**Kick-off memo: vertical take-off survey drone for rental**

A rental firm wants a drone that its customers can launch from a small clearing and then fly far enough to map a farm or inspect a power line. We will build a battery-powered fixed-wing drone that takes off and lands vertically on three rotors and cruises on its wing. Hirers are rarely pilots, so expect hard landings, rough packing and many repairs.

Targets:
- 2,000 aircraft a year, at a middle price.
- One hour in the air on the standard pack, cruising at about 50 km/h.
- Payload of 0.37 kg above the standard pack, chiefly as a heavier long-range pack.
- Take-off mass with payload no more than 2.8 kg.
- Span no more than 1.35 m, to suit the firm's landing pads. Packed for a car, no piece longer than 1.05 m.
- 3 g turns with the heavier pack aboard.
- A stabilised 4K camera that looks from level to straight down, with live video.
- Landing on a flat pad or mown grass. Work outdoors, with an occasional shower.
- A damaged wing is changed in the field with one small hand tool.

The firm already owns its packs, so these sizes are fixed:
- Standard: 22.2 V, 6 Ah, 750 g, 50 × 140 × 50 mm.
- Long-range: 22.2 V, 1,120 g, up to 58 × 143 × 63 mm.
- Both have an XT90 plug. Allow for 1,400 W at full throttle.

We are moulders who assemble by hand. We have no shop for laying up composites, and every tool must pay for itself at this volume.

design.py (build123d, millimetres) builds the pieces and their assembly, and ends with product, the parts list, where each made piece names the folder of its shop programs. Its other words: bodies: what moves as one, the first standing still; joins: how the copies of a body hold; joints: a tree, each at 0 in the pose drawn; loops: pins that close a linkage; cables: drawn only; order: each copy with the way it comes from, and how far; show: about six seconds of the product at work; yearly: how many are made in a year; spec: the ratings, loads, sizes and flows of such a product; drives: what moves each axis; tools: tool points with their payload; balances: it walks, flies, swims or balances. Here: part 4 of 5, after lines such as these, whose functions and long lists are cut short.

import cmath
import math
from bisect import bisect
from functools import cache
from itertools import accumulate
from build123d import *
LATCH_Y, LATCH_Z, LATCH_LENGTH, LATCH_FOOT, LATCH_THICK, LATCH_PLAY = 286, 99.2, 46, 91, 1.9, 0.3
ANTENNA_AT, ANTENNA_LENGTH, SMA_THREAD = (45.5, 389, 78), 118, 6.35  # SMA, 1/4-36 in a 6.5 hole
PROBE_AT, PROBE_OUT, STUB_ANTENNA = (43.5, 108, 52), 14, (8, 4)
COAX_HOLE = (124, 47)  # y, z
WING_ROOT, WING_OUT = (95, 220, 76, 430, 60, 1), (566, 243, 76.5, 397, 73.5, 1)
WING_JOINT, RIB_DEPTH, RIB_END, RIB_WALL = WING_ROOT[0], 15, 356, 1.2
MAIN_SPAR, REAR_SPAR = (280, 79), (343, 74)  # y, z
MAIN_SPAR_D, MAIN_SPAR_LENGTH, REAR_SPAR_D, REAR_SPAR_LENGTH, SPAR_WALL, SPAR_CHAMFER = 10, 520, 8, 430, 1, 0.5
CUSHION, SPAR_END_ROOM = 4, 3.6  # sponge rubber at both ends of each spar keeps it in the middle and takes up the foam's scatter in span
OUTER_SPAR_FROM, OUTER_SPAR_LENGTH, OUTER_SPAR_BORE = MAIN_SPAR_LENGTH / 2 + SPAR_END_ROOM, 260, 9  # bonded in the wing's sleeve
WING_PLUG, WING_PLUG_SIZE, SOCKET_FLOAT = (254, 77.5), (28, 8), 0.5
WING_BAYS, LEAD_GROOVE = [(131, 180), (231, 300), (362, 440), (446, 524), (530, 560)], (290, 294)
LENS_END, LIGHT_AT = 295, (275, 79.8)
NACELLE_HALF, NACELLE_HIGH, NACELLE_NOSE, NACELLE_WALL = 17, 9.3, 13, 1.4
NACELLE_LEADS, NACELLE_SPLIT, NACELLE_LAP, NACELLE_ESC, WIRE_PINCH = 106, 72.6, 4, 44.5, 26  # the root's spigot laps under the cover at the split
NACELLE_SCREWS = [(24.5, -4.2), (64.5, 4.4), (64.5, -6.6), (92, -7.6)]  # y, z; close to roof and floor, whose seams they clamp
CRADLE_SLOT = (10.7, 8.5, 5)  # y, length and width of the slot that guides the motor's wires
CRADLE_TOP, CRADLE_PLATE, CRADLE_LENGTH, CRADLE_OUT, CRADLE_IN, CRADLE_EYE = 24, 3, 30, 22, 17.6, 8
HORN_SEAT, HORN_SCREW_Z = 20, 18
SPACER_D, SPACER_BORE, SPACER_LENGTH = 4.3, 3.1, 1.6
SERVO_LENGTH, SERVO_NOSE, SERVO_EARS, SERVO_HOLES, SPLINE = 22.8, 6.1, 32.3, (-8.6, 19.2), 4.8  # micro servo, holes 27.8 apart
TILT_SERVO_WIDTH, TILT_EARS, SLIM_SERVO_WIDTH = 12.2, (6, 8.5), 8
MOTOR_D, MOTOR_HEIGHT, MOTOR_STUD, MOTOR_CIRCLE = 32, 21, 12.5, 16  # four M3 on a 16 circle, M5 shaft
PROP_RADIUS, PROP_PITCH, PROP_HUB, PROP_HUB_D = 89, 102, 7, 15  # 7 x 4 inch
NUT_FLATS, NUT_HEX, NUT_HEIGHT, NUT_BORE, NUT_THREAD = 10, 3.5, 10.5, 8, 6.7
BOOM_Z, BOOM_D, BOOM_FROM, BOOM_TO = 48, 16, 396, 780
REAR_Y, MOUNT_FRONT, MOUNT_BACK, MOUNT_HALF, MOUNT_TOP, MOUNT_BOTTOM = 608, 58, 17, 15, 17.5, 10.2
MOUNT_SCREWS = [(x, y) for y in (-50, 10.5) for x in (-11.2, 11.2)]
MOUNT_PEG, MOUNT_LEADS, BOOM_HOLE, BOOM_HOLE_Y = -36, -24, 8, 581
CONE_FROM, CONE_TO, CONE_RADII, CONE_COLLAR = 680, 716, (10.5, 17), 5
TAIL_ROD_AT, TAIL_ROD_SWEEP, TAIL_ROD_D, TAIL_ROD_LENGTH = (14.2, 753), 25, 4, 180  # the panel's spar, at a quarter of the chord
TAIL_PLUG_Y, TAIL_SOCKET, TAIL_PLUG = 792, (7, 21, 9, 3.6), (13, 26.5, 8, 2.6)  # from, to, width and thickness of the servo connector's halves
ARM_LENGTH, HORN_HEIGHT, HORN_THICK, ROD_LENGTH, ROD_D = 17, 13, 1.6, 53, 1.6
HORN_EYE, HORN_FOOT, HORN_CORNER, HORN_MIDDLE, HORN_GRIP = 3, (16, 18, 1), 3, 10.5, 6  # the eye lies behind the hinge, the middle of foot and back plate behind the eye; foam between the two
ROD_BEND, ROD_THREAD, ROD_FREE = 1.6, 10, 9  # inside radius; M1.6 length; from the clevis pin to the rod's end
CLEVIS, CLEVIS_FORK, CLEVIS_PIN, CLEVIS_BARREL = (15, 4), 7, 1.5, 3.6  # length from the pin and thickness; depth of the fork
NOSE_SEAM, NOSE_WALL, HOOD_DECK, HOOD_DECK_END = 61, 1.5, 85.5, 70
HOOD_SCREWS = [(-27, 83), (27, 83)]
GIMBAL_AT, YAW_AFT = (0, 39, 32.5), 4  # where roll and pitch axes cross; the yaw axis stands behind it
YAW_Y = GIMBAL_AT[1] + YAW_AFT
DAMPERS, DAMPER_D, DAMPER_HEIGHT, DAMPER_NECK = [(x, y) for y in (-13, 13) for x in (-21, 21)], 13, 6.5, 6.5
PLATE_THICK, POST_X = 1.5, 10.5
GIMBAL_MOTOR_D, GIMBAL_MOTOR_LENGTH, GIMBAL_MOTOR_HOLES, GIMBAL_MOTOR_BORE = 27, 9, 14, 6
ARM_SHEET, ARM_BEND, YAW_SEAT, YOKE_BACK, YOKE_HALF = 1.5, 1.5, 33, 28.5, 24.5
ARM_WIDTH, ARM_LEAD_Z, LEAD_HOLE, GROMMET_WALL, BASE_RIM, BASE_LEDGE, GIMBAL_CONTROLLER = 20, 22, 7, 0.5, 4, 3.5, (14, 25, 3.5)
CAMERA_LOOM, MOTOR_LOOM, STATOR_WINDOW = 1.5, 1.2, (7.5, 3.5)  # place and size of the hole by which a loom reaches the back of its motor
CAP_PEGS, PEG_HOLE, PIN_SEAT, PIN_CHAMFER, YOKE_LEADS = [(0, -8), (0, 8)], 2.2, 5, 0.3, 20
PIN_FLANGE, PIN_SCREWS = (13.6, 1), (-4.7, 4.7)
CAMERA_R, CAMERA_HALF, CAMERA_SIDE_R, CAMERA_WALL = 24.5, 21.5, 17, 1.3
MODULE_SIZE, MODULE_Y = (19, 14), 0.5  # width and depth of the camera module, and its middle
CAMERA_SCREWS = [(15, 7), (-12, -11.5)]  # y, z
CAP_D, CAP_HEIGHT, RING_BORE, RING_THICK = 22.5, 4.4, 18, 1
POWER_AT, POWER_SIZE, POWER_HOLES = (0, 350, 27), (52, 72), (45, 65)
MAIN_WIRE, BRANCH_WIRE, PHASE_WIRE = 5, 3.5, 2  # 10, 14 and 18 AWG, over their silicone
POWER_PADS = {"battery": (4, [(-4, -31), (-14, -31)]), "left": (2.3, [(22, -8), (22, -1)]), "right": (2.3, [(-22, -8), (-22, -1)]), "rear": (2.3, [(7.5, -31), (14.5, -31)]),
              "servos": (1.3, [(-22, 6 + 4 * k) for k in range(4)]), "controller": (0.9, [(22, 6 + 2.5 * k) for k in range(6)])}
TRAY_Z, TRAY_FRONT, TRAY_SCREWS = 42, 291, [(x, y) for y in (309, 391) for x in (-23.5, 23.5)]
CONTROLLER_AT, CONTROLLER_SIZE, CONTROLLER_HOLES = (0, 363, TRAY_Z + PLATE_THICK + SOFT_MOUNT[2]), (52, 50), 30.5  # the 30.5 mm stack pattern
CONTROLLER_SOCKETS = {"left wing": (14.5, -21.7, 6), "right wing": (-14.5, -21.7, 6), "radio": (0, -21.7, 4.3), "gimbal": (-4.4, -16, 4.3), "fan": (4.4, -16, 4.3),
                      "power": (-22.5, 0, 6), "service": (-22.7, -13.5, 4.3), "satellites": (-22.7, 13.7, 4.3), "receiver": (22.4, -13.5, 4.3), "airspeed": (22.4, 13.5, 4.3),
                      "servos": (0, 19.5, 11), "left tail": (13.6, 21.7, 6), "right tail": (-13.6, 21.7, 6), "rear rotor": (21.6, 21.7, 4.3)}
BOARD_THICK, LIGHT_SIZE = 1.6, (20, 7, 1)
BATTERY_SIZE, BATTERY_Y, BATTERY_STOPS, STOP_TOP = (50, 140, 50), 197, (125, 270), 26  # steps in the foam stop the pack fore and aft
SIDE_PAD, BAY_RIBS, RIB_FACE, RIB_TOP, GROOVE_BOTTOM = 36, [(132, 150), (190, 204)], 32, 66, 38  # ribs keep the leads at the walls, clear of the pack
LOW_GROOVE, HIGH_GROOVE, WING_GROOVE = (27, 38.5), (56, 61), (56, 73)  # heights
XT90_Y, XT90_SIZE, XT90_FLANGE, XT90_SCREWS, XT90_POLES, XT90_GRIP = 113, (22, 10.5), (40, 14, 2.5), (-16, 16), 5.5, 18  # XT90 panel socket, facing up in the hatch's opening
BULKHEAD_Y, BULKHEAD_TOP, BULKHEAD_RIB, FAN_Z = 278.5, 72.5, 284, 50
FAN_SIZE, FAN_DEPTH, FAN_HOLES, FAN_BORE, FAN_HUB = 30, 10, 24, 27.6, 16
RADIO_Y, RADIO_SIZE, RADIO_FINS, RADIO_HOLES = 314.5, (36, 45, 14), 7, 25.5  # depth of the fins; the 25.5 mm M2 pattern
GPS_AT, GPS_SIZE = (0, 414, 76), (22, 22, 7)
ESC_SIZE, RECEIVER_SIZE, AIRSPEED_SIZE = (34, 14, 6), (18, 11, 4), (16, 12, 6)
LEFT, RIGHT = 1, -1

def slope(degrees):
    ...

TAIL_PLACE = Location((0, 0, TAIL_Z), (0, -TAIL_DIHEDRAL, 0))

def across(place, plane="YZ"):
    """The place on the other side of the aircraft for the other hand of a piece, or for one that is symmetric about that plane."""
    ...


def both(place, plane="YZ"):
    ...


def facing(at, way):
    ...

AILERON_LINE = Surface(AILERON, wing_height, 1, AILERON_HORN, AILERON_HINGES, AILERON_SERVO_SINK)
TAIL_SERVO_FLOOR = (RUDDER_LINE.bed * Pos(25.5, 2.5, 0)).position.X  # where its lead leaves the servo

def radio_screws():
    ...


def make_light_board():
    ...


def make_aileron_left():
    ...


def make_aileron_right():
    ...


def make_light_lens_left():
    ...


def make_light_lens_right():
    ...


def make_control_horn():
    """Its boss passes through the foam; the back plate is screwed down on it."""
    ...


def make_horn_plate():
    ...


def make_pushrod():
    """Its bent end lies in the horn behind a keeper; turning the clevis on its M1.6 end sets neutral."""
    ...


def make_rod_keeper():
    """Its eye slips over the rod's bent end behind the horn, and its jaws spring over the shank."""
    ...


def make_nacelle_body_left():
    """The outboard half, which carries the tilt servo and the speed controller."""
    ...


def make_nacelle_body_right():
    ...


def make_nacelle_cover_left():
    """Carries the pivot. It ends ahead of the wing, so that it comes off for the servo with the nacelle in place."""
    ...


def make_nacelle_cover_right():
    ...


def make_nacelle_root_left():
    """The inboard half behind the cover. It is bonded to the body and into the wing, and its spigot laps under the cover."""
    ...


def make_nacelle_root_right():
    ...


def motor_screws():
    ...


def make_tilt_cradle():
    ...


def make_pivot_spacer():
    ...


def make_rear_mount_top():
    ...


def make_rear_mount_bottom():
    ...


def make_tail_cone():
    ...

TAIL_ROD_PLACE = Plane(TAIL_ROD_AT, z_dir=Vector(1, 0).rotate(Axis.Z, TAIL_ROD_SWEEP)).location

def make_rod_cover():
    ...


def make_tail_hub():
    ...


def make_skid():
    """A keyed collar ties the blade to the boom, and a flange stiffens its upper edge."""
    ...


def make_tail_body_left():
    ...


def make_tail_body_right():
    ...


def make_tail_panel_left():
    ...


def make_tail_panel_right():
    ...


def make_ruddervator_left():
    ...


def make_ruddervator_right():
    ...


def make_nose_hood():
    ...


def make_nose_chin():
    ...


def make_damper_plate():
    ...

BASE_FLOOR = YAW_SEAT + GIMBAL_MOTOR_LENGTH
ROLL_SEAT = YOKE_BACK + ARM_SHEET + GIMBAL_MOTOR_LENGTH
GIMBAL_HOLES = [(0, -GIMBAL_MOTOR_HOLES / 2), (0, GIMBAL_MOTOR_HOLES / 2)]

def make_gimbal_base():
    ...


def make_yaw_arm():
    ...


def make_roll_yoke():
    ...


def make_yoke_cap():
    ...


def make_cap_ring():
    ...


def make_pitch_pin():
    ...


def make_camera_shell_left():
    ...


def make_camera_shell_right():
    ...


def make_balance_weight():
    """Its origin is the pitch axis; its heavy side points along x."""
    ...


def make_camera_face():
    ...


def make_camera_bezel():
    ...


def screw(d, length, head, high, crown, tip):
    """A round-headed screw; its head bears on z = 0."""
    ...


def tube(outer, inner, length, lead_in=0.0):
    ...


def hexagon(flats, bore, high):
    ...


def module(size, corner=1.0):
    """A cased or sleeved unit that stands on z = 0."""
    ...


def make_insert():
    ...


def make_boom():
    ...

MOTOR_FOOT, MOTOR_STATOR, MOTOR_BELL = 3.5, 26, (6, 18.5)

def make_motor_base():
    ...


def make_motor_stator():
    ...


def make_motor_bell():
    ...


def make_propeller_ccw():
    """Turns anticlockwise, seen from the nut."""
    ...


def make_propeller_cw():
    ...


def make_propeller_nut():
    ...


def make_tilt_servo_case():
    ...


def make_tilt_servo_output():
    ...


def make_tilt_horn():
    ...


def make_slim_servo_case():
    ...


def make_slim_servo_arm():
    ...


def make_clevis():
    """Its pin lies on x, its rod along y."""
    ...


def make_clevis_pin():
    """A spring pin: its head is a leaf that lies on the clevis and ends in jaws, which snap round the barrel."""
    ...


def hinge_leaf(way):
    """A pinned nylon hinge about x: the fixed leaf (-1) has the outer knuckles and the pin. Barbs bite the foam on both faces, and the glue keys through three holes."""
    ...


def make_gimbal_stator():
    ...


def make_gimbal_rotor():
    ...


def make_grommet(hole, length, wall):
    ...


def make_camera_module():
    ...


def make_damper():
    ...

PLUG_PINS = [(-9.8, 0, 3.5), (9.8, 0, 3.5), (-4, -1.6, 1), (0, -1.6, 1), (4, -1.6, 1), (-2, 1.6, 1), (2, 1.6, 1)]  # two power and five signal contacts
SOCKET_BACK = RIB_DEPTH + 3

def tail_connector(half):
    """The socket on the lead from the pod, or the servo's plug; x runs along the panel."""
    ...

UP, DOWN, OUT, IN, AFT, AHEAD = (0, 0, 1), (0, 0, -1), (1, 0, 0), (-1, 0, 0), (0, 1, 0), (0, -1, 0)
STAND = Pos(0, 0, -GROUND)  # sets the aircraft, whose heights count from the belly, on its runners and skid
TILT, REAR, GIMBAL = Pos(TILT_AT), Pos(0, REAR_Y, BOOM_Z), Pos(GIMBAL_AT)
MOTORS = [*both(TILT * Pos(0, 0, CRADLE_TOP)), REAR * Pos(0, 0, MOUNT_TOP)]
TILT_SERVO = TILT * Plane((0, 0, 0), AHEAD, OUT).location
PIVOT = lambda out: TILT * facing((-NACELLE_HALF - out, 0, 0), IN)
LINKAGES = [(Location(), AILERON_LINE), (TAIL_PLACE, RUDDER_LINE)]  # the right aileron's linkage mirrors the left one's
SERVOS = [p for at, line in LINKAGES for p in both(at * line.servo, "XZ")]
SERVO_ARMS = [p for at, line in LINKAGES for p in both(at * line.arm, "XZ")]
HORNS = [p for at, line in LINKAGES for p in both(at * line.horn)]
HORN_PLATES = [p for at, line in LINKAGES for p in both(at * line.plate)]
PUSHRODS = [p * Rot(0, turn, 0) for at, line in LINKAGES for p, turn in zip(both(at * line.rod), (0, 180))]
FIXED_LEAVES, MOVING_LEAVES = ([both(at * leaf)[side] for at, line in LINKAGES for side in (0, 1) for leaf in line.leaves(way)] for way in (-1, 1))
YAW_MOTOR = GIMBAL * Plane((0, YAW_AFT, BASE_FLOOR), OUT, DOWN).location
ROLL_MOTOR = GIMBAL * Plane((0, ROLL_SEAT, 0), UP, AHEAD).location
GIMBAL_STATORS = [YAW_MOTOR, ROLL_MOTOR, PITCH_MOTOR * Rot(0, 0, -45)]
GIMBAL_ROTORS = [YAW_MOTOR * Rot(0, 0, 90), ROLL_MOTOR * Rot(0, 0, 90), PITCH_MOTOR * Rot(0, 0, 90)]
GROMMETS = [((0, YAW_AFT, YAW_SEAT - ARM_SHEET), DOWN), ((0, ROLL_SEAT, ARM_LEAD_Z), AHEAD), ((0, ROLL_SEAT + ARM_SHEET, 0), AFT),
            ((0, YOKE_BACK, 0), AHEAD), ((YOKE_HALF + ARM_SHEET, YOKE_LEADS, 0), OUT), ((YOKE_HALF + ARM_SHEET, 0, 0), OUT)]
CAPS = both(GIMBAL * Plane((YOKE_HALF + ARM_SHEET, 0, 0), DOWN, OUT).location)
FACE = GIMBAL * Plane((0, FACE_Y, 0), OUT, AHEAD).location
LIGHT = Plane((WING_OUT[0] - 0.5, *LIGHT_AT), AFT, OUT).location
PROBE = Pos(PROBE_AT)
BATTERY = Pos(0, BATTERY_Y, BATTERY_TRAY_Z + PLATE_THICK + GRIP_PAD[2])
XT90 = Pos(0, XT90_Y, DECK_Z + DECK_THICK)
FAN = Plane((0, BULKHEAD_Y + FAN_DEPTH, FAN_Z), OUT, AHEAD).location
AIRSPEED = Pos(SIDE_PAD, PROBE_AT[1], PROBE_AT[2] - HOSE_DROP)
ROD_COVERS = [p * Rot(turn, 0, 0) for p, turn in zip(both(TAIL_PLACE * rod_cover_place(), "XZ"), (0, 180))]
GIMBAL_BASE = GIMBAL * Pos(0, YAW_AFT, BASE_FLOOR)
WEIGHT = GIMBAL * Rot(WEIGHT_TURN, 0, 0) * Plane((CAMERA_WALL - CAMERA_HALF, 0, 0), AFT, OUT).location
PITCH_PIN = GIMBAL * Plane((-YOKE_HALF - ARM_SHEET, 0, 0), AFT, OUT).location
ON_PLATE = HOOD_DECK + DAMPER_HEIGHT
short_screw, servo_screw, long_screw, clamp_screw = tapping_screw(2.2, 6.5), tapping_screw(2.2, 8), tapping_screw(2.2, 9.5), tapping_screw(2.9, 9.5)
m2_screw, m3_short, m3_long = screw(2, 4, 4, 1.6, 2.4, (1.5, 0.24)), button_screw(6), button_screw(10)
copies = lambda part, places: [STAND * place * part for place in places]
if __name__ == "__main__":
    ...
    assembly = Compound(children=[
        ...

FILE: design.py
        *copies(tube(MAIN_SPAR_D, OUTER_SPAR_BORE, OUTER_SPAR_LENGTH), both(facing((OUTER_SPAR_FROM, *MAIN_SPAR), OUT))),  # Outer spar
        *copies(tube(MAIN_SPAR_D, 0, CUSHION), both(facing((OUTER_SPAR_FROM, *MAIN_SPAR), IN))),  # Main spar cushion
        *copies(tube(REAR_SPAR_D, 0, CUSHION), both(facing((REAR_SPAR_LENGTH / 2 + SPAR_END_ROOM, *REAR_SPAR), IN))),  # Rear spar cushion
        STAND * make_aileron_left(),  # Aileron left-1
        STAND * make_aileron_right(),  # Aileron right-1
        STAND * make_light_lens_left(),  # Light lens left-1
        STAND * make_light_lens_right(),  # Light lens right-1
        *copies(make_light_board(), both(LIGHT, "XZ")),  # Light board
        *copies(make_slim_servo_case(), SERVOS),  # Surface servo
        *copies(make_slim_servo_arm(), SERVO_ARMS),  # Surface servo arm
        *copies(make_control_horn(), HORNS),  # Control horn
        *copies(make_horn_plate(), HORN_PLATES),  # Horn plate
        *copies(short_screw, [plate * Pos(0, 0, HORN_FOOT[2]) for plate in HORN_PLATES]),  # Horn screw
        *copies(make_pushrod(), PUSHRODS),  # Pushrod
        *copies(make_clevis(), PUSHRODS),  # Clevis
        *copies(hexagon(3.2, ROD_D, 1.3), [rod * facing((0, CLEVIS[0], 0), AFT) for rod in PUSHRODS]),  # Clevis lock nut
        *copies(make_clevis_pin(), PUSHRODS),  # Clevis pin
        *copies(make_rod_keeper(), PUSHRODS),  # Rod keeper
        *copies(hinge_leaf(-1), FIXED_LEAVES),  # Hinge fixed leaf
        *copies(hinge_leaf(1), MOVING_LEAVES),  # Hinge moving leaf
        STAND * TILT * make_nacelle_body_left(),  # Nacelle body left-1
        STAND * across(TILT) * make_nacelle_body_right(),  # Nacelle body right-1
        STAND * TILT * make_nacelle_cover_left(),  # Nacelle cover left-1
        STAND * across(TILT) * make_nacelle_cover_right(),  # Nacelle cover right-1
        STAND * TILT * make_nacelle_root_left(),  # Nacelle root left-1
        STAND * across(TILT) * make_nacelle_root_right(),  # Nacelle root right-1
        *copies(long_screw, [both(TILT * facing((-2.8, y, z), IN))[side] for side in (0, 1) for y, z in NACELLE_SCREWS]),  # Nacelle screw
        *copies(make_tilt_servo_case(), both(TILT_SERVO, "XZ")),  # Tilt servo
        *copies(make_tilt_servo_output(), both(TILT_SERVO, "XZ")),  # Tilt servo output
        *copies(servo_screw, [both(TILT * facing((TILT_EARS[0], y, 0), IN))[side] for side in (0, 1) for y in SERVO_HOLES]),  # Tilt servo screw
        *copies(make_tilt_horn(), both(TILT, "XZ")),  # Tilt horn
        *copies(m2_screw, both(TILT * facing((HORN_SEAT + 1.5, 0, 0), OUT))),  # Spline screw, thread lock
        *copies(servo_screw, both(TILT * facing((HORN_SEAT + 1.5, 0, HORN_SCREW_Z), OUT))),  # Tilt horn screw
        *copies(make_tilt_cradle(), both(TILT, "XZ")),  # Tilt cradle
        *copies(make_insert(), both(PIVOT(0))),  # Pivot insert
        *copies(make_pivot_spacer(), [*both(PIVOT(0)), *both(PIVOT(SPACER_LENGTH + 3))]),  # Pivot spacer
        *copies(tube(4.3, 3, 3), both(PIVOT(SPACER_LENGTH))),  # Pivot bearing inner
        *copies(tube(7, 4.4, 3), both(PIVOT(SPACER_LENGTH))),  # Pivot bearing outer
        *copies(m3_long, both(PIVOT(2 * SPACER_LENGTH + 3))),  # Pivot screw, thread lock
        *copies(make_motor_base(), MOTORS),  # Motor base
        *copies(make_motor_stator(), MOTORS),  # Motor stator
        STAND * MOTORS[0] * make_motor_bell(),  # Motor bell left-hand-1
        *copies(make_motor_bell(), MOTORS[1:]),  # Motor bell
        *copies(m3_short, [motor * facing((x, y, -CRADLE_PLATE), DOWN) for motor in MOTORS for x, y in motor_screws()]),  # Motor screw, thread lock
        STAND * MOTORS[0] * Pos(0, 0, MOTOR_HEIGHT) * Rot(0, 0, 30) * make_propeller_cw(),  # Propeller clockwise-1
        *copies(make_propeller_ccw(), [motor * Pos(0, 0, MOTOR_HEIGHT) * Rot(0, 0, turn) for motor, turn in zip(MOTORS[1:], (30, 120))]),  # Propeller anticlockwise
        STAND * MOTORS[0] * Pos(0, 0, MOTOR_HEIGHT + PROP_HUB) * make_propeller_nut(),  # Propeller nut left-hand-1
        *copies(make_propeller_nut(), [motor * Pos(0, 0, MOTOR_HEIGHT + PROP_HUB) for motor in MOTORS[1:]]),  # Propeller nut
        STAND * Pos(0, 0, BOOM_Z) * make_boom(),  # Boom-1
        STAND * Pos(0, BOOM_HOLE_Y, BOOM_Z + BOOM_D / 2) * make_grommet(BOOM_HOLE, 2, 0.5),  # Boom grommet-1
        STAND * REAR * make_rear_mount_top(),  # Rear mount top-1
        STAND * REAR * make_rear_mount_bottom(),  # Rear mount bottom-1
        *copies(long_screw, [REAR * facing((x, y, -3), DOWN) for x, y in MOUNT_SCREWS]),  # Rear mount screw
        STAND * facing((0, CONE_FROM, BOOM_Z), AFT) * make_tail_cone(),  # Tail cone-1
        STAND * make_tail_hub(),  # Tail hub-1
        STAND * make_skid(),  # Skid-1
        STAND * make_tail_body_left(),  # Tail body left-1
        STAND * make_tail_body_right(),  # Tail body right-1
        *copies(tube(TAIL_ROD_D, 2.5, TAIL_ROD_LENGTH), both(TAIL_PLACE * TAIL_ROD_PLACE)),  # Tail rod
        *copies(tail_connector(TAIL_SOCKET), both(TAIL_PLACE * Pos(0, TAIL_PLUG_Y, 0), "XZ")),  # Tail servo socket
        *copies(tail_connector(TAIL_PLUG), both(TAIL_PLACE * Pos(0, TAIL_PLUG_Y, 0), "XZ")),  # Tail servo plug
        STAND * TAIL_PLACE * make_tail_panel_left(),  # Tail panel left-1
        STAND * across(TAIL_PLACE) * make_tail_panel_right(),  # Tail panel right-1
        *copies(make_rod_cover(), ROD_COVERS),  # Rod cover
        STAND * TAIL_PLACE * make_ruddervator_left(),  # Ruddervator left-1
        STAND * across(TAIL_PLACE) * make_ruddervator_right(),  # Ruddervator right-1
        STAND * make_nose_chin(),  # Nose chin-1
        STAND * make_nose_hood(),  # Nose hood-1
        *copies(long_screw, [facing((x, y, NOSE_SEAM - 3), DOWN) for x, y in HOOD_SCREWS]),  # Hood screw
        *copies(make_damper(), [Pos(x, YAW_Y + y, HOOD_DECK) for x, y in DAMPERS]),  # Damper
        STAND * Pos(0, YAW_Y, ON_PLATE) * make_damper_plate(),  # Damper plate-1
        *copies(short_screw, [Pos(x, YAW_Y, ON_PLATE + PLATE_THICK) for x in (-POST_X, POST_X)]),  # Damper plate screw
        STAND * GIMBAL_BASE * make_gimbal_base(),  # Gimbal base-1
        STAND * GIMBAL_BASE * Pos(0, 0, BASE_LEDGE) * module(GIMBAL_CONTROLLER),  # Gimbal controller-1
        *copies(make_gimbal_stator(), GIMBAL_STATORS),  # Gimbal motor stator
        *copies(make_gimbal_rotor(), GIMBAL_ROTORS),  # Gimbal motor rotor
        *copies(m2_screw, [motor * facing((x, y, -ARM_SHEET), DOWN) for motor in GIMBAL_STATORS for x, y in GIMBAL_HOLES]),  # Stator screw, thread lock
        *copies(m2_screw, [motor * Pos(x, y, GIMBAL_MOTOR_LENGTH + ARM_SHEET) for motor in GIMBAL_ROTORS for x, y in GIMBAL_HOLES]),  # Rotor screw, nylon patch
        STAND * GIMBAL * make_yaw_arm(),  # Yaw arm-1
        STAND * GIMBAL * make_roll_yoke(),  # Roll yoke-1
        *copies(make_grommet(LEAD_HOLE, ARM_SHEET, GROMMET_WALL), [GIMBAL * facing(*seat) for seat in GROMMETS]),  # Grommet
        *copies(make_yoke_cap(), CAPS),  # Yoke cap
        *copies(make_cap_ring(), [cap * Pos(0, 0, CAP_HEIGHT - RING_THICK) for cap in CAPS]),  # Cap ring
        STAND * PITCH_PIN * make_pitch_pin(),  # Pitch pin-1
        *copies(screw(2, 3, 4, 1.6, 2.4, (1.5, 0.24)), [PITCH_PIN * facing((x, 0, -PIN_FLANGE[1]), DOWN) for x in PIN_SCREWS]),  # Pitch pin screw, thread lock
        STAND * GIMBAL * facing((-CAMERA_HALF, 0, 0), OUT) * tube(5.6, 4, 4),  # Pitch bearing inner-1
        STAND * GIMBAL * facing((-CAMERA_HALF, 0, 0), OUT) * tube(9, 5.7, 4),  # Pitch bearing outer-1
        STAND * GIMBAL * make_camera_shell_left(),  # Camera shell left-1
        STAND * GIMBAL * make_camera_shell_right(),  # Camera shell right-1
        STAND * WEIGHT * make_balance_weight(),  # Balance weight-1
        *copies(long_screw, [GIMBAL * facing((-3, y, z), IN) for y, z in CAMERA_SCREWS]),  # Camera screw
        STAND * GIMBAL * make_camera_module(),  # Camera module-1
        STAND * FACE * make_camera_face(),  # Camera face-1
        STAND * FACE * Pos(0, 0, -0.1) * make_camera_bezel(),  # Camera bezel-1
    ])


# ================================================================ wiring
def bent(radius, spots, bodies):
    """Points and directions of a wire along straight runs between corners, bent round each."""
    runs = [b - a for a, b in zip(spots, spots[1:])]
    backs = [0, *(radius * slope(a.get_angle(b) / 2) for a, b in zip(runs, runs[1:])), 0]
    shares = [min(1, run.length / (a + b + 1e-6)) for run, a, b in zip(runs, backs, backs[1:])]
    through = [(bodies[0], spots[0], runs[0])]
    for k in range(1, len(runs)):
        back = backs[k] * min(shares[k - 1], shares[k])
        through += [(bodies[k], spots[k] - runs[k - 1].normalized() * back, runs[k - 1]), (bodies[k], spots[k] + runs[k].normalized() * back, runs[k])]
    through.append((bodies[-1], spots[-1], runs[-1]))
    kept = [p for p, q in zip(through, [*through[1:], None]) if not q or (q[1] - p[1]).length > 0.5]
    return [[on, [round(v, 2) for v in at + STAND.position], [round(v, 3) for v in run.normalized()]] for on, at, run in kept]


def lead(d, colours, corners, hand=LEFT, bend=5):
    """A wire of each colour, bundled along corners (x, y, z) and bent on so many diameters; a name among the corners changes the body that carries them."""
    spots, bodies, body, colours, wires = [], [], "airframe", colours.split(), []
    for corner in corners:
        if isinstance(corner, str):
            body = corner
        else:
            spots.append(Vector(hand * corner[0], *corner[1:]))
            bodies.append(body)
    ways = [(b - a).normalized() for a, b in zip(spots, spots[1:])]
    ring = d / 2 / math.sin(math.pi / len(colours)) if colours[1:] else 0
    for k, colour in enumerate(colours):
        aside, line = (Plane(spots[0], z_dir=ways[0]).x_dir * ring).rotate(Axis((0, 0, 0), ways[0]), 360 * k / len(colours)), []
        for spot, before, after in zip(spots, [ways[0], *ways], [*ways, ways[-1]]):
            mitre = aside - before * (aside.dot(before + after) / before.dot(before + after))
            aside = mitre - after * mitre.dot(after)
            line.append(spot + mitre)
        wires.append({"d": d, "finish": f"{colour} rubber", "through": bent(bend * d, line, bodies)})
    return wires


def within(place, *corners):
    return [c if isinstance(c, str) else tuple((place * Pos(c)).position) for c in corners]


def pad(name, k, d=0.0):
    """Where a wire of that diameter lies on one of a lead's pads on the power board."""
    return within(Pos(POWER_AT), (*POWER_PADS[name][1][k], BOARD_THICK + d / 2))[0]


def socket(name, z=None):
    """The top of a socket on the flight controller, or a point above it."""
    x, y, high = CONTROLLER_SOCKETS[name]
    return x, CONTROLLER_AT[1] + y, z or CONTROLLER_AT[2] + BOARD_THICK + high


def from_socket(name, z):
    return [socket(name), socket(name, z)]


SIDES = [(1, "left", LEFT), (2, "right", RIGHT)]
RADIO_FRONT, RADIO_BACK, RADIO_LEADS = RADIO_Y - RADIO_SIZE[1] / 2, RADIO_Y + RADIO_SIZE[1] / 2, TRAY_Z + PLATE_THICK + 4
ESC_END, REAR_ESC_END, REAR_ESC_Z = NACELLE_ESC + ESC_SIZE[0] / 2, TRAY_FRONT + 1 + ESC_SIZE[0], TRAY_Z - ESC_SIZE[2] / 2
LOOM_RISE = 1.4  # the gimbal's looms lie so far off the yoke
UNDER_ARM, IN_CAP = YAW_SEAT - ARM_SHEET - 2.1, YOKE_HALF + ARM_SHEET + LOOM_RISE
SERVO_CORES, DATA_CORES, PHASES = "brown red orange", "red black yellow white", "black black black"


def power_leads(pole, colour):
    apart, pack_top, plug_top = 1 - 2 * pole, BATTERY.position.Z + BATTERY_SIZE[2], XT90.position.Z + XT90_FLANGE[2] + XT90_GRIP
    x, low, wall = XT90_POLES * apart, LOW_GROOVE[0] + 3, 3 - GROOVE_BOTTOM
    z, main, rear = low + 5.5 * (1 - pole), pad("battery", pole, MAIN_WIRE), pad("rear", pole, BRANCH_WIRE)
    cup = [(x - 2.75, XT90_Y, low), (wall, XT90_Y, low)] if pole else [(x, XT90_Y - 2.75, low), (-6, XT90_Y - 6.5, low), (wall + 2, XT90_Y - 6.5, z - 1), (wall, BAY_RIBS[0][0], z)]
    wires = [*lead(MAIN_WIRE, colour, [(x, 150, pack_top), (x, 138, plug_top + 16), (x, XT90_Y, plug_top + 16), (x, XT90_Y, plug_top)]),
             *lead(MAIN_WIRE, colour, [*cup, (wall, 291, z), (main[0], 303 - 3 * apart, main[2]), main]),
             *lead(BRANCH_WIRE, colour, [rear, (rear[0] - 2, 308, rear[2]), (0.5 + 4.5 * pole, 296, TRAY_Z - ESC_SIZE[2])])]
    for _, side, hand in SIDES:
        (u, v, w), plug_y, high = pad(side, pole, BRANCH_WIRE), WING_PLUG[0] + PLUG_PINS[1][0] * apart, 61 + 3.7 * pole
        wires += lead(BRANCH_WIRE, colour, [(WING_JOINT - SOCKET_BACK, plug_y, WING_PLUG[1]), (70, plug_y, WING_PLUG[1] - 0.5), (56, 251 + 5 * apart, 74.7), (35, 251 + 5 * apart, 74.7),
                                            (35, 276, high), (35, 288, high), (35, 325 + 7 * pole, w + 4 * pole), (35, v + 1.5, w + 2 * pole), (hand * u, v, w)], hand)
        wires += lead(BRANCH_WIRE, colour, [(WING_JOINT + RIB_DEPTH, plug_y, WING_PLUG[1]), (118, plug_y, WING_PLUG[1]),
                                            *within(TILT, (-35, NACELLE_LEADS + 2 * apart, -3), (-13, NACELLE_LEADS + 2 * apart, -3), (11.9 + 1.8 * apart, NACELLE_LEADS + 2 * apart, -2),
                                                    (11.9 + 1.8 * apart, ESC_END, -2))], hand)
    return wires


def motor_loop(side, hand, x):
    """One phase wire of a front motor. It is pinched under the nacelle's roof and guided by the cradle's slot; the loop between is too short to reach the blades."""
    roof, guide = NACELLE_HIGH - NACELLE_WALL - PHASE_WIRE / 2, CRADLE_SLOT[0] + 1.2
    low, high = roof + 0.2, roof + 0.2 + 6 * PHASE_WIRE
    return lead(PHASE_WIRE, "black", within(TILT, (9.6, NACELLE_ESC + 3 + x, 0), (x, NACELLE_ESC + 3 + x, 0), (x, 33, roof), (x, 22, roof), (x, 14, low), (x, -4, low), (x, -4, high),
                                            f"{side} cradle", (x, guide, high), (x, guide, CRADLE_TOP + MOTOR_BELL[0] - 0.2)), hand)

def side_leads(side, hand):
    root, (y, z), groove = WING_JOINT + RIB_DEPTH, WING_PLUG, sum(LEAD_GROOVE) / 2
    to_nacelle = lambda v, *more: [(root, y + v, z + 1.6), (130, y + v, z + 1.6), *within(TILT, (-35, NACELLE_LEADS + v, 2.4), *more)]
    under_spar = lambda u, v: [(root, y + u - 9, z - 1.6), (root + u, y + u - 9, z - 1.6), (root + u, 272, 71.5), (root + u, groove + v, 71.5), (140, groove + v, 77)]
    return [
        *lead(1.1, "white yellow orange red red black black", [*from_socket("left wing", 66), (21, 326, 66), (34.5, 315, 67), (35, 298, 68.8), (35, 276, 68.8), (35, 251, 74.7), (56, 251, 74.7), (70, y, z),
                                                               (WING_JOINT - SOCKET_BACK, y, z)], hand),
        *lead(1.1, SERVO_CORES, to_nacelle(-1.8, (4.6, NACELLE_LEADS - 1.8, 2.4), (4.6, 96, -1), (4.6, 60, -1), (4.6, 52, -3.5), (4.6, 40, -3.5), (4.6, 33, 0), (2, 26, 0), (2, SERVO_LENGTH - SERVO_NOSE, 0)), hand),
        *lead(0.7, "white black", to_nacelle(1.5, (12.6, NACELLE_LEADS + 1.5, 2.4), (12.6, 96, 1), (12.6, ESC_END, 1)), hand),
        *lead(0.9, SERVO_CORES, [*under_spar(9, 0.9), (270, groove + 0.9, 77), *within(AILERON_LINE.bed, (-62, 0, 1.8), (-25.5, 0, 1.8))], hand),
        *lead(0.7, "red black", [*under_spar(12, -0.9), (535, groove - 0.9, 78), (550, LIGHT_AT[0], 79), (WING_OUT[0] - 0.5, LIGHT_AT[0], 79)], hand),
        *(wire for k in (-1, 0, 1) for wire in motor_loop(side, hand, k * PHASE_WIRE)),
        *lead(0.9, SERVO_CORES, [*from_socket("left tail", 61), (12, 391, 61), (4.2, 391, BOOM_Z - 2), (4.2, 410, BOOM_Z - 2), (3.5, BOOM_TO, BOOM_Z - 2),
                                 *within(TAIL_PLACE, (2.5, TAIL_PLUG_Y, 0), (TAIL_SOCKET[0], TAIL_PLUG_Y, 0))], hand),
        *lead(0.9, SERVO_CORES, within(TAIL_PLACE, (TAIL_PLUG[1], TAIL_PLUG_Y, 0), (TAIL_SERVO_FLOOR, TAIL_PLUG_Y, 0)), hand),
        *lead(1.2, "black", [(*ANTENNA_AT[:2], ANTENNA_AT[2] - 7), (*ANTENNA_AT[:2], 64), (27, ANTENNA_AT[1], 64), (27, 330, 60), (27, 330, RADIO_LEADS), (RADIO_SIZE[0] / 2, 330, RADIO_LEADS)], hand)]


def pigtails():
    """From the power board's pads round the tray to the flight controller's two supply sockets."""
    (_, rear, rear_top), (side, _, side_top), wires = socket("servos"), socket("power"), []
    for k, colour in enumerate(("red", "black", "black", "red")):
        (u, v, w), x = pad("servos", k), 2 * k - 10.5
        wires += lead(2, colour, [(u, v, w), (u, v, 35), (x, v + 6, 35), (x, 392, 35), (x, 392, 68), (4 * k - 6, rear, 68), (4 * k - 6, rear, rear_top)])
    for k, colour in enumerate(("red", "black", "white", "blue", "black", "yellow")):
        (u, v, w), y = pad("controller", k), CONTROLLER_AT[1] + 5 - 2 * k
        wires += lead(1.1, colour, [(u, v, w), (u, v, 40), (-31, y - 4, 40), (-31, y - 4, 58), (side, y, 58), (side, y, side_top)])
    return wires


def along_wall(groove, x, rise, start, end):
    """From one station to another through a groove in the bay's ribs."""
    return [(x, y, groove[0] + rise) for y in (start, end)]


def gimbal_loom(d, x, *ends):
    """From the gimbal's controller down the yaw motor's hollow shaft, and on along the arm."""
    return lead(d, "black", within(GIMBAL, (x, YAW_AFT, BASE_FLOOR + BASE_LEDGE), "gimbal arm", (x, YAW_AFT, UNDER_ARM), *ends), bend=3.5)


def through_roll(x, z):
    """Slanting through the arm, behind it into the roll motor's shaft, and along the yoke's back. It slants out through the yoke's side, well behind the camera, and runs into the cap."""
    leg, side, back, lean = ROLL_SEAT + ARM_SHEET / 2, YOKE_HALF + ARM_SHEET / 2, YOKE_BACK - LOOM_RISE, slope(36)
    behind, crossing = ROLL_SEAT + ARM_SHEET + 2.1, YOKE_LEADS + 0.5
    return [(x, leg - UNDER_ARM + ARM_LEAD_Z, UNDER_ARM), (x, behind, ARM_LEAD_Z + leg - behind), (x, behind, z), "gimbal yoke", (x, back, z),
            (side - (back - crossing) / lean, back, z), (IN_CAP, crossing - (IN_CAP - side) * lean, z)]


def to_gimbal(x):
    _, long, high = GIMBAL_CONTROLLER
    z = GIMBAL_BASE.position.Z + BASE_LEDGE + high / 2
    return [(x, 87.5, NOSE_SEAM + 1), (x, 74, z), (x, YAW_Y + long / 2, z)]


# Rails. 22.2 V from the 6S pack by 10 AWG through the XT90 plug, which is the main switch, and the shunt to the three speed controllers: 23 A in hover, 63 A at full throttle,
#   and 114 A for the seconds in which all three motors give their peak torque. Each controller limits its motor to 38 A and cuts a stalled one; a fuse there would drop the aircraft.
#   Behind a 7 A fuse the power board makes 6 V 5 A for each side (tilt, aileron and ruddervator servo and tip light: 4.4 A with all stalled), 12 V 2 A for radio, gimbal and fan,
#   and 5 V 1 A for the flight controller and its sensors. The 6 V rails reach the controller by 18 AWG and a JST VH plug, 10 A a contact; the others by a JST PH plug, 2 A a contact, with two grounds.
# Rotors: each on its 45 A speed controller, by 14 AWG and three 18 AWG phase wires; the front two are fed through the wing plugs' 60 A contacts; throttle pulses come from the flight controller.
# Tilt and aileron servos, tip lights: 3.4 A at most from the flight controller's wing sockets, two contacts each for 6 V and ground, and with the pulses through the wing plugs' five 5 A contacts.
# Ruddervator servos: its tail sockets, through the boom to a socket under each panel's root. Each servo reads its own potentiometer.
# Gimbal motors and their encoders: the gimbal controller, 1 A from its socket, by a 1.2 loom each through the hollow shafts; the camera's 1.5 loom runs with them and on to the radio.
#   At 0.012 N m per root watt a motor takes 1.6 W at its rated torque and 6.3 W at its peak.
# Satellite receiver, control receiver, air data sensor, radio, fan and gimbal controller: a socket each on the flight controller. The stop is the remote's disarm switch.
#   Like plugs have like supplies: JST SH 4 (radio, gimbal) and SH 2 (fan) carry 12 V, GH 4 (control receiver, air data) and SH 6 (satellites) 5 V, SH 3 (rear rotor, service) signals only.
# Air: the fan draws about 2 m3/h from the nose past the pack, blows it along the radio's fins, the rear speed controller and the boards, and out of the two vents.
CABLES = [
    *power_leads(0, "red"), *power_leads(1, "black"), *side_leads("left", LEFT), *side_leads("right", RIGHT),
    *pigtails(),
    *lead(0.7, "white black", [*from_socket("rear rotor", 58), (9, 391, 58), (9, 391, REAR_ESC_Z - 1), (5, 340, REAR_ESC_Z - 1), (5, REAR_ESC_END, REAR_ESC_Z - 1)]),
    *lead(PHASE_WIRE, PHASES, [(0, REAR_ESC_END, REAR_ESC_Z - 2), (0, 386, REAR_ESC_Z - 2), (0, 394, 50), (0, BOOM_HOLE_Y - 1, 50), (0, REAR_Y + MOUNT_LEADS + 0.6, BOOM_Z + MOUNT_TOP + 2.8),
                               (0, REAR_Y - 9.5, BOOM_Z + MOUNT_TOP + 2.8)]),
    *lead(0.7, f"{DATA_CORES} green blue", [*from_socket("satellites", 62), (-18, 440, 60), (-6, 440, 64), (-6, GPS_AT[1], 64), (-6, *GPS_AT[1:])]),  # with slack to lay the hatch aside
    *lead(0.7, DATA_CORES, [*from_socket("receiver", 58), (23, 316, 52), (27, 296, 47), *along_wall(LOW_GROOVE, 36, 7, 288, 160), (36, BAY_RIBS[0][1], LOW_GROOVE[0] + 7)]),
    *lead(0.7, DATA_CORES, [*from_socket("airspeed", 61), (21, 316, 54), (27, 298, 49), *along_wall(LOW_GROOVE, 32.8, 9.5, 288, 129), *within(AIRSPEED, (-3, 17, 0), (-3, 12, 0))]),
    *lead(0.9, DATA_CORES, [*from_socket("radio", 62), (-24, RADIO_BACK - 2, 62), (-24, RADIO_BACK - 2, RADIO_LEADS), (-RADIO_SIZE[0] / 2, RADIO_BACK - 2, RADIO_LEADS)]),
    *lead(1, "red black", [*from_socket("fan", 62), (4.4, 300, 70), (4.4, BULKHEAD_Y + FAN_DEPTH - 1, 70), (4.4, BULKHEAD_Y + FAN_DEPTH - 1, FAN_Z + FAN_SIZE / 2)]),
    *lead(0.7, DATA_CORES, [*from_socket("gimbal", 62), (-22, 325, 58), (-25, 296, 52), *along_wall(HIGH_GROOVE, -34, 2, 286, 124), (-24, 105, NOSE_SEAM), (-3, 105, NOSE_SEAM + 1), *to_gimbal(-3)]),
    *lead(CAMERA_LOOM, "black", [(RADIO_SIZE[0] / 2, RADIO_FRONT + 6, RADIO_LEADS), (24, RADIO_FRONT + 2, 51), *along_wall(HIGH_GROOVE, 34, 2, 286, 124), (24, 105, NOSE_SEAM), (2, 105, NOSE_SEAM + 1), *to_gimbal(2)]),
    *lead(1.1, "black", [*within(PROBE, (*STUB_ANTENNA, -0.6), (*STUB_ANTENNA, -5)), (PROBE_AT[0] + STUB_ANTENNA[0], *COAX_HOLE), (34.5, *COAX_HOLE), (35, 126, 34), (36, BAY_RIBS[0][0], 33)]),
    *lead(MOTOR_LOOM, "black", within(GIMBAL_BASE * Rot(0, 0, 45), (STATOR_WINDOW[0], 0, BASE_LEDGE), (STATOR_WINDOW[0], 0, 0))),
    *gimbal_loom(MOTOR_LOOM, 1.7, (1.7, ROLL_SEAT - 1.7, UNDER_ARM), (1.7, ROLL_SEAT - 1.7, GIMBAL_MOTOR_D / 2 - 0.1)),
    *gimbal_loom(MOTOR_LOOM, 0.3, *through_roll(0.3, 0.7), (IN_CAP, STATOR_WINDOW[0] + 2.1, 0.7), (YOKE_HALF, STATOR_WINDOW[0] - 0.8, 0.7)),
    *gimbal_loom(CAMERA_LOOM, -1.2, *through_roll(-1.2, -0.7), (IN_CAP, -1.2, -0.7), "camera", (MODULE_SIZE[0] / 2, -1.2, -0.7))]


# ================================================================ the product
GREY, BLACK = "#b4b5b7 plastic", "#202022 plastic"  # the grey foam is steam-moulded EPP
NYLON, SHEET = "PA6-GF30", "phenolic laminate"


def made(name, material, finish, folder=None, **more):
    return {name: {"folder": folder or name.lower().replace(" ", "_"), "material": material, "finish": finish, **more}}


def handed(name, material, finish):
    return made(f"{name} left", material, finish) | made(f"{name} right", material, finish)


def bought(name, sold_as, material, finish, grams, **more):
    return {name: {"bought": sold_as, "material": material, "finish": finish, "grams": grams, **more}}


def standard(sold_as, *names):
    return {name: {"bought": sold_as} for name in names}


def thread(male, d, pitch, start, end, **more):
    return {"male": male, "d": d, "pitch": pitch, "from": list(start), "to": list(end), **more}


MOTOR = "brushless outrunner motor 2606, 1300 KV, 6S 38 A, 20 N thrust, shaft M5"
TILT_SERVO_NAME = "digital micro servo 20 g, metal gears, 6 V, 0.6 N m, with potentiometer"
SLIM_SERVO = "digital wing servo 8 mm, metal gears, 6 V, 0.25 N m, with potentiometer"
GIMBAL_MOTOR = "brushless gimbal motor 2203, 12 V, hollow shaft 6, with magnetic encoder"
HINGE, FAN_NAME = "pinned nylon hinge 12 x 22, barbed", "axial fan 30 x 30 x 10, 12 V, 7 m3/h"
CARBON = ("carbon fibre", "#1c1c1e plastic")

PIECES = (
    handed("Pod shell", "foam", GREY) | handed("Runner", "foam", GREY) | handed("Wing", "foam", GREY) | handed("Wing cover", "foam", GREY) | handed("Aileron", "foam", GREY)
    | handed("Tail body", "foam", GREY) | handed("Tail panel", "foam", GREY) | handed("Ruddervator", "foam", GREY)
    | made("Battery hatch", "foam", GREY) | made("Avionics hatch", "foam", GREY) | made("Rod cover", "foam", GREY) | made("Horn plate", "PC", GREY)
    | handed("Pod rib", NYLON, "#3a3a3c plastic") | handed("Wing rib", NYLON, "#3a3a3c plastic") | handed("Nacelle body", NYLON, BLACK) | handed("Nacelle cover", NYLON, BLACK)
    | handed("Nacelle root", NYLON, BLACK) | handed("Camera shell", "PC-ABS", BLACK) | made("Light lens left", "PC", "#f2686c plastic") | made("Light lens right", "PC", "#b9dcbf plastic")
    | {k: v for name in ("Centre frame", "Boom cap", "Tilt cradle", "Rear mount top", "Rear mount bottom", "Tail cone", "Tail hub", "Skid", "Control horn", "Latch seat", "Hatch latch",
                         "Antenna seat", "Probe bracket", "Gimbal base") for k, v in made(name, NYLON, BLACK).items()}
    | made("Nose hood", "ASA", BLACK) | made("Nose chin", "ASA", BLACK) | made("Vent", "ASA", "#58585a plastic") | made("Yoke cap", "ASA", BLACK)
    | made("Camera face", "ASA", BLACK) | made("Camera bezel", "ASA", "#f0641e plastic") | made("Cap ring", "ASA", "#f0641e plastic")
    | made("Battery tray", "PC", BLACK) | made("Avionics tray", SHEET, BLACK) | made("Damper plate", SHEET, BLACK) | made("Plug deck", SHEET, BLACK) | made("Fan bulkhead", SHEET, BLACK)
    | made("Yaw arm", "aluminium 5052-H32", "black anodised")
    | made("Roll yoke", "aluminium 5052-H32", "black anodised", threads=[thread(False, 2, 0.4, (-YOKE_HALF - ARM_SHEET, y, 0), (-YOKE_HALF, y, 0)) for y in PIN_SCREWS])
    | made("Pivot spacer", "stainless steel 303", "stainless steel") | made("Pitch pin", "stainless steel 303", "stainless steel") | made("Balance weight", "brass C360", "brass")
    | made("Pushrod", "stainless steel 304", "stainless steel", threads=[thread(True, ROD_D, 0.35, (0, ROD_FREE, 0), (0, ROD_FREE + ROD_THREAD, 0))])
    | made("Power board", "FR4", "green") | made("Flight controller", "FR4", "black") | made("Light board", "FR4", "white")
    | standard("TAPPING 2.2x6.5", "Power board screw", "Tray screw", "Damper plate screw", "Horn screw") | standard("TAPPING 2.2x8", "Tilt servo screw", "Tilt horn screw")
    | standard("TAPPING 2.2x9.5", "Nacelle screw", "Rear mount screw", "Hood screw", "Camera screw") | standard("TAPPING 2.9x9.5", "Boom cap screw", "Latch screw")
    | standard("ISO7045 M2x4", "Spline screw, thread lock", "Stator screw, thread lock", "Rotor screw, nylon patch", "Radio screw, thread lock") | standard("ISO7045 M2x3", "Pitch pin screw, thread lock")
    | standard("ISO7380 M3x6", "Motor screw, thread lock", "Wing lock screw, nylon patch")
    | standard("ISO7380 M3x10", "Pivot screw, thread lock", "Socket screw") | standard("ISO7380 M3x12", "Controller screw") | standard("ISO7380 M3x16", "Fan screw")
    | standard("ISO10511 M3", "Controller nut", "Socket nut", "Fan nut") | standard("ISO4032 M1.6", "Clevis lock nut")
    | standard("INSERT M3x4", "Lock insert", "Pivot insert") | standard("BEARING 683", "Pivot bearing inner", "Pivot bearing outer")
    | standard("BEARING 684", "Pitch bearing inner", "Pitch bearing outer")
    | bought("Latch wave washer", "light wave spring washer 5.3 x 9 x 0.15, free height 1.6, 15 N/mm", "stainless spring steel 301", "stainless steel", 0.05, flexible=True)
    | bought("Latch washer", "wide washer ISO 7093 M3, 3.2 x 9 x 0.8, stainless", "stainless steel 304", "blackened steel", 0.35)
    | bought("Controller spacer", "silicone anti-vibration grommet M3 for a 4 mm hole", "silicone", "black rubber", 0.15)
    | bought("Main spar", "carbon fibre tube 10 x 8 x 520, ground, ends chamfered", *CARBON, 23) | bought("Rear spar", "carbon fibre tube 8 x 6 x 430, ground, ends chamfered", *CARBON, 14.5)
    | bought("Spar sleeve", "carbon fibre telescoping tube 12 x 10.1 x 220, wrapped at 45 degrees", *CARBON, 11.2)
    | bought("Pod sleeve", "carbon fibre telescoping tube 12 x 10.1 x 188, wrapped at 45 degrees", *CARBON, 9.6) | bought("Outer spar", "carbon fibre tube 10 x 9 x 260", *CARBON, 6)
    | bought("Main spar cushion", "sponge rubber disc 10 x 4", "sponge rubber", "black rubber", 0.05) | bought("Rear spar cushion", "sponge rubber disc 8 x 4", "sponge rubber", "black rubber", 0.03)
    | bought("Tail rod", "carbon fibre tube 4 x 2.5 x 180", *CARBON, 2.2)
    | bought("Boom", "carbon fibre tube 16 x 14 x 384, cut, drilled and slotted by its supplier", "carbon fibre", "#3c3c3e plastic", 28)
    | bought("Propeller clockwise", "propeller 7 x 4 inch, clockwise, bore 5, balanced", NYLON, "#4a4a4e plastic", 6)
    | bought("Propeller anticlockwise", "propeller 7 x 4 inch, anticlockwise, bore 5, balanced", NYLON, "#4a4a4e plastic", 6)
    | bought("Propeller nut", "aluminium spinner nut M5", "aluminium 6061", "red anodised", 1, threads=[thread(False, 5, 0.8, (0, 0, 0), (0, 0, NUT_THREAD))])
    | bought("Propeller nut left-hand", "aluminium spinner nut M5, left-hand", "aluminium 6061", "red anodised", 1, threads=[thread(False, 5, 0.8, (0, 0, 0), (0, 0, NUT_THREAD), left=True)])
    | bought("Motor base", MOTOR, "aluminium 7075", "black anodised", 6, threads=[thread(False, 3, 0.5, (x, y, 0), (x, y, MOTOR_FOOT)) for x, y in motor_screws()])
    | bought("Motor stator", MOTOR, "copper on silicon steel", "copper", 18)
    | bought("Motor bell", MOTOR, "aluminium and steel", "black anodised", 19, threads=[thread(True, 5, 0.8, (0, 0, MOTOR_HEIGHT + 3), (0, 0, MOTOR_HEIGHT + MOTOR_STUD))])
    | bought("Motor bell left-hand", MOTOR, "aluminium and steel", "black anodised", 19,
             threads=[thread(True, 5, 0.8, (0, 0, MOTOR_HEIGHT + 3), (0, 0, MOTOR_HEIGHT + MOTOR_STUD), left=True)])
    | bought("Speed controller", "brushless speed controller 45 A, 6S, with current limit, stall cut-off and heat sink", "FR4 and aluminium", BLACK, 11)
    | bought("Tilt servo", TILT_SERVO_NAME, "aluminium", "black anodised", 19)
    | bought("Tilt servo output", TILT_SERVO_NAME, "steel", "steel", 0.7, threads=[thread(False, 2, 0.4, (0, 0, HORN_SEAT), (0, 0, HORN_SEAT - 4))])
    | bought("Tilt horn", "aluminium servo horn, 21-tooth spline, 18 long", "aluminium 6061", "dark grey anodised", 0.8)
    | bought("Surface servo", SLIM_SERVO, "PA6-GF30", "#3a3a3c plastic", 9) | bought("Surface servo arm", SLIM_SERVO, "PA6-GF30", BLACK, 0.8)
    | bought("Clevis", "nylon clevis M1.6, 15 long", "PA6", BLACK, 0.15, threads=[thread(False, ROD_D, 0.35, (0, CLEVIS[0], 0), (0, CLEVIS_FORK, 0))])
    | bought("Rod keeper", "nylon snap keeper for 1.6 pushrod", "PA6", BLACK, 0.08, flexible=True) | bought("Clevis pin", "folding spring pin 1.5, with a clip for its clevis", "acetal (POM)", BLACK, 0.08, flexible=True)
    | bought("Tail servo socket", "servo socket, 3 poles, 3 A", "PA6", BLACK, 0.5) | bought("Tail servo plug", "servo plug, 3 poles, 3 A", "PA6", BLACK, 0.4)
    | bought("Hinge fixed leaf", HINGE, "PA6", GREY, 0.2) | bought("Hinge moving leaf", HINGE, "PA6", GREY, 0.15)
    | bought("Gimbal motor stator", GIMBAL_MOTOR, "aluminium and copper", "black anodised", 8, threads=[thread(False, 2, 0.4, (x, y, 0), (x, y, 2.8)) for x, y in GIMBAL_HOLES])
    | bought("Gimbal motor rotor", GIMBAL_MOTOR, "aluminium and steel", "black anodised", 7,
             threads=[thread(False, 2, 0.4, (x, y, GIMBAL_MOTOR_LENGTH), (x, y, GIMBAL_MOTOR_LENGTH - 2.8)) for x, y in GIMBAL_HOLES])
    | bought("Gimbal controller", "three-axis gimbal controller module, 12 V 12 W", "FR4", BLACK, 3.5)
    | bought("Camera module", "4K 60 fps camera module 19 x 19 with lens and inertial sensor", "aluminium and glass", "#2a3440 plastic", 10)
    | bought("Grommet", "flanged silicone grommet for a 7 mm hole", "silicone", "black rubber", 0.04)
    | bought("Boom grommet", "flanged silicone grommet for an 8 mm hole", "silicone", "black rubber", 0.1)
    | bought("Damper", "silicone gimbal damper ball 13 x 6.5", "silicone", "black rubber", 0.7)
    | bought("Battery", "lithium polymer battery pack 6S, 22.2 V, 6 Ah, 133 Wh, 25 C, with balance lead, protection and thermistor", "lithium polymer", "#2c3a55 plastic", 750)
    | bought("Battery strap", "hook-and-loop webbing strap 20 x 2 x 300", "fabric", "black fabric", 4, flexible=True)
    | bought("Lifting loop", "self-adhesive webbing loop 15 x 220", "fabric", "black fabric", 2, flexible=True)
    | bought("Grip pad", "self-adhesive silicone battery pad 46 x 30 x 1", "silicone", "black rubber", 1.6)
    | bought("Battery socket", "XT90 panel socket, 90 A, 120 A peak", "PA6", "yellow plastic", 9) | bought("Battery plug", "XT90 anti-spark plug, 90 A, 120 A peak", "PA6", "yellow plastic", 8)
    | bought("Wing socket", "floating snap-in connector socket, 2 x 60 A and 5 x 5 A", "PBT-GF30", BLACK, 5) | bought("Wing plug", "connector plug, 2 x 60 A and 5 x 5 A", "PBT-GF30", BLACK, 5)
    | bought("Fan frame", FAN_NAME, "PBT-GF30", BLACK, 5.2) | bought("Fan rotor", FAN_NAME, "PBT-GF30", "#3a3a3c plastic", 3.6)
    | bought("Video radio", "digital video and data radio, 12 V 6 W, finned aluminium case", "aluminium", "grey anodised", 37,
             threads=[thread(False, 2, 0.4, (x, y - RADIO_Y, 0), (x, y - RADIO_Y, 4)) for x, y in radio_screws()])
    | bought("Satellite receiver", "satellite receiver with compass, 5 V", "FR4 and ceramic", "#c9b48c plastic", 8)
    | bought("Control receiver", "2.4 GHz control receiver, 5 V", "FR4", BLACK, 1.5) | bought("Airspeed sensor", "digital airspeed sensor with a barometer on its static port, 5 V", "FR4", BLACK, 3)
    | bought("Air hose", "silicone hose 3.5 x 2 x 18", "silicone", "black rubber", 0.15)
    | bought("Airspeed probe", "pitot-static tube 4 x 44, two barbed spigots", "aluminium", "dark grey anodised", 1.4) | bought("Receiver antenna", "2.4 GHz stub antenna 10 x 26", "ABS", "white plastic", 2.5)
    | bought("Antenna", "rod antenna 118 long, SMA", "TPE", "black rubber", 8, threads=[thread(False, SMA_THREAD, 0.7, (0, 0, 0), (0, 0, 6.5))])
    | bought("Antenna socket", "SMA bulkhead socket with coaxial lead", "brass", "gold", 2.5, threads=[thread(True, SMA_THREAD, 0.7, (0, 0, -1.5), (0, 0, 8))])
    | bought("Antenna nut", "SMA panel nut 1/4-36", "brass", "gold", 0.4, threads=[thread(False, SMA_THREAD, 0.7, (0, 0, 0), (0, 0, 1.8))])
)


def some(name, *numbers):
    return [f"{name}-{n}" for n in numbers]


def fours(name, k):
    return some(name, *range(4 * k - 3, 4 * k + 1))


def twos(name, k):
    return some(name, 2 * k - 1, 2 * k)


def point(place, at=(0, 0, 0), hand=LEFT):
    x, y, z = (STAND * place * Pos(at)).position
    return [round(hand * x, 3), round(y, 3), round(z, 3)]


def way(place, toward, hand=LEFT):
    x, y, z = (place * Pos(toward)).position - place.position
    return [round(hand * x, 5), round(y, 5), round(z, 5)]


def hinge(name, on, moves, at, axis, span=None, **more):
    return {"name": name, "type": "hinge", "on": on, "moves": moves, "at": at, "axis": axis, **({"range": span} if span else {}), **more}


def drive(joint, by, rated, peak, speed):
    return {"joint": joint, "by": by, "rated": rated, "peak": peak, "speed": speed}


def put(copies, toward=None, travel=20, **more):
    return {"put": [copies] if isinstance(copies, str) else copies, **({"from": list(toward), "travel": travel} if toward else {}), **more}


def group(name, *steps):
    return {"group": name, "steps": list(steps)}


def glue(copy, *others):
    return [[copy, other, "glue"] for other in others]


PROPELLERS = ["Propeller clockwise-1", "Propeller anticlockwise-1", "Propeller anticlockwise-2"]
BELLS, NUTS = ([f"{name} left-hand-1", *some(name, 1, 2)] for name in ("Motor bell", "Propeller nut"))  # each thread tightens under the propeller's drag
ROTORS = [("left rotor", "left cradle"), ("right rotor", "right cradle"), ("rear rotor", "airframe")]
# number, name, the foam that carries it, its own foam, its hinges, its place and line, its range toward the horn's side
SURFACES = [(k + 2 * n, f"{side} {name.lower()}", f"{panel} {side}-1", f"{name} {side}-1", [first + len(line.hinges) * (k - 1) + i for i in range(len(line.hinges))], at, line, hand, span)
            for n, (name, panel, first, span, (at, line)) in enumerate(zip(("Aileron", "Ruddervator"), ("Wing", "Tail panel"), (1, 7), ([-22, 28], [-20, 28]), LINKAGES))
            for k, side, hand in SIDES]

BODIES = {"airframe": [], "latch": ["Hatch latch-1"], "fan": ["Fan rotor-1"],
          "gimbal arm": ["Yaw arm-1", *some("Grommet", 1, 2, 3), "Gimbal motor rotor-1", *twos("Rotor screw, nylon patch", 1), "Gimbal motor stator-2", *twos("Stator screw, thread lock", 2)],
          "gimbal yoke": ["Roll yoke-1", *some("Grommet", 4, 5, 6), "Gimbal motor rotor-2", *twos("Rotor screw, nylon patch", 2), "Gimbal motor stator-3", *twos("Stator screw, thread lock", 3),
                          *twos("Yoke cap", 1), *twos("Cap ring", 1), "Pitch pin-1", *twos("Pitch pin screw, thread lock", 1), "Pitch bearing inner-1"],
          "camera": ["Camera shell left-1", "Camera shell right-1", *twos("Camera screw", 1), "Camera module-1", "Camera face-1", "Camera bezel-1", "Gimbal motor rotor-3",
                     *twos("Rotor screw, nylon patch", 3), "Pitch bearing outer-1", "Balance weight-1"]}
JOINTS = [hinge("hatch latch", "airframe", "latch", point(Pos(0, LATCH_Y, LATCH_Z)), UP, holds_by=["Latch wave washer-1", "Hatch latch-1"]),
          hinge("fan", "airframe", "fan", point(FAN), AFT),
          hinge("gimbal yaw", "airframe", "gimbal arm", point(YAW_MOTOR), UP, [-90, 90]),
          hinge("gimbal roll", "gimbal arm", "gimbal yoke", point(ROLL_MOTOR), AFT, [-45, 45]),
          hinge("gimbal pitch", "gimbal yoke", "camera", point(GIMBAL), IN, [-90, 10])]
DRIVES = [drive(f"gimbal {axis}", [f"Gimbal motor stator-{k}", f"Gimbal motor rotor-{k}"], 0.015, 0.03, 100) for k, axis in enumerate(("yaw", "roll", "pitch"), 1)]
LOOPS = []
# Foam is primed and bonded with contact adhesive, ribs and tubes with epoxy; receivers and speed controllers sit on foam tape and peel off
# Both spars slide out for packing once the wings are off.
JOINS = [*glue("Pod shell right-1", "Pod shell left-1", "Centre frame-1", "Battery tray-1", "Latch seat-1", "Plug deck-1", "Fan bulkhead-1", "Nose chin-1"),
         *glue("Pod shell left-1", "Centre frame-1", "Battery tray-1", "Latch seat-1", "Plug deck-1", "Fan bulkhead-1", "Control receiver-1", "Airspeed sensor-1", "Probe bracket-1", "Nose chin-1"),
         *glue("Probe bracket-1", "Receiver antenna-1", "Airspeed probe-1"), *glue("Avionics tray-1", "Speed controller-3"), *glue("Avionics hatch-1", "Satellite receiver-1"),
         *[[end, hose, "press"] for end in ("Airspeed probe-1", "Airspeed sensor-1") for hose in twos("Air hose", 1)],
         *[["Flight controller-1", grommet, "snap"] for grommet in fours("Controller spacer", 1)],  # the rubber is buttoned in
         *glue("Battery tray-1", *twos("Grip pad", 1)), *glue("Battery-1", "Lifting loop-1"),
         ["Battery plug-1", "Battery socket-1", "press"],  # held by its sprung contacts
         *[["Battery-1", strap, "tie"] for strap in twos("Battery strap", 1)],
         ["Boom-1", "Boom cap-1", "clamp"], ["Boom-1", "Rear mount top-1", "clamp"], ["Boom-1", "Boom grommet-1", "press"],
         *glue("Boom-1", "Tail cone-1", "Tail hub-1"), *glue("Tail body left-1", "Tail body right-1"),
         *[[plate, damper, "snap"] for plate in ("Nose hood-1", "Damper plate-1") for damper in fours("Damper", 1)],  # the rubber is buttoned in
         *glue("Gimbal base-1", "Gimbal controller-1"), *glue("Camera shell left-1", "Camera module-1"), *glue("Camera bezel-1", "Camera face-1", "Camera shell left-1", "Camera shell right-1"),
         *[["Yaw arm-1" if k < 4 else "Roll yoke-1", f"Grommet-{k}", "press"] for k in range(1, 7)],
         *glue("Camera shell right-1", "Pitch bearing outer-1", "Balance weight-1"), *glue("Boom-1", "Skid-1"), *glue("Centre frame-1", "Pod sleeve-1")]
for k, side, hand in SIDES:
    BODIES[f"{side} cradle"] = [f"{name}-{k}" for name in ("Tilt cradle", "Tilt horn", "Tilt horn screw", "Spline screw, thread lock", "Tilt servo output", "Pivot bearing outer",
                                                           "Motor base", "Motor stator")] + fours("Motor screw, thread lock", k)
    JOINTS.append(hinge(f"{side} tilt", "airframe", f"{side} cradle", point(TILT, hand=hand), OUT, [-15, 90]))
    DRIVES.append(drive(f"{side} tilt", [f"Tilt servo-{k}", f"Tilt servo output-{k}"], 0.2, 0.6, 500))
    JOINS += [*glue(f"Pod shell {side}-1", f"Vent-{k}", f"Antenna seat-{k}", f"Pod rib {side}-1", f"Runner {side}-1"), *glue("Pod sleeve-1", f"Pod rib {side}-1"), [f"Pod rib {side}-1", f"Wing socket-{k}", "snap"],
              [f"Pod rib {side}-1", f"Lock insert-{k}", "press"],  # melted in, its knurl keyed in the nylon
              *glue(f"Wing rib {side}-1", f"Wing plug-{k}", f"Spar sleeve-{k}"), *glue(f"Outer spar-{k}", f"Spar sleeve-{k}", f"Wing {side}-1"), *glue(f"Spar sleeve-{k}", f"Main spar cushion-{k}"),
              *glue(f"Wing {side}-1", f"Wing rib {side}-1", f"Wing cover {side}-1", f"Spar sleeve-{k}", f"Nacelle body {side}-1", f"Light board-{k}", f"Light lens {side}-1"),
              *glue(f"Nacelle body {side}-1", f"Spar sleeve-{k}", f"Speed controller-{k}", f"Rear spar cushion-{k}"), *glue(f"Nacelle root {side}-1", f"Nacelle body {side}-1", f"Spar sleeve-{k}", f"Wing {side}-1"),
              [f"Nacelle cover {side}-1", f"Pivot insert-{k}", "press"],  # melted in, its knurl keyed in the nylon
              *glue(f"Tilt cradle-{k}", f"Pivot bearing outer-{k}"), *glue(f"Yoke cap-{k}", "Roll yoke-1", f"Cap ring-{k}"),
              *glue(f"Tail body {side}-1", "Boom-1", "Skid-1", f"Tail panel {side}-1", f"Tail servo socket-{k}"), [f"Tail servo plug-{k}", f"Tail servo socket-{k}", "press"],
              *glue(f"Tail panel {side}-1", f"Tail rod-{k}", f"Rod cover-{k}"), *glue(f"Tail rod-{k}", "Tail hub-1")]
for k, ((name, on), motor, propeller) in enumerate(zip(ROTORS, MOTORS, PROPELLERS), 1):
    BODIES[name] = [BELLS[k - 1], propeller, NUTS[k - 1]]
    JOINTS.append(hinge(name, on, name, point(motor), DOWN if k == 1 else UP))
    DRIVES.append(drive(name, [f"Motor stator-{k}", BELLS[k - 1]], 0.12, 0.28, 126000))
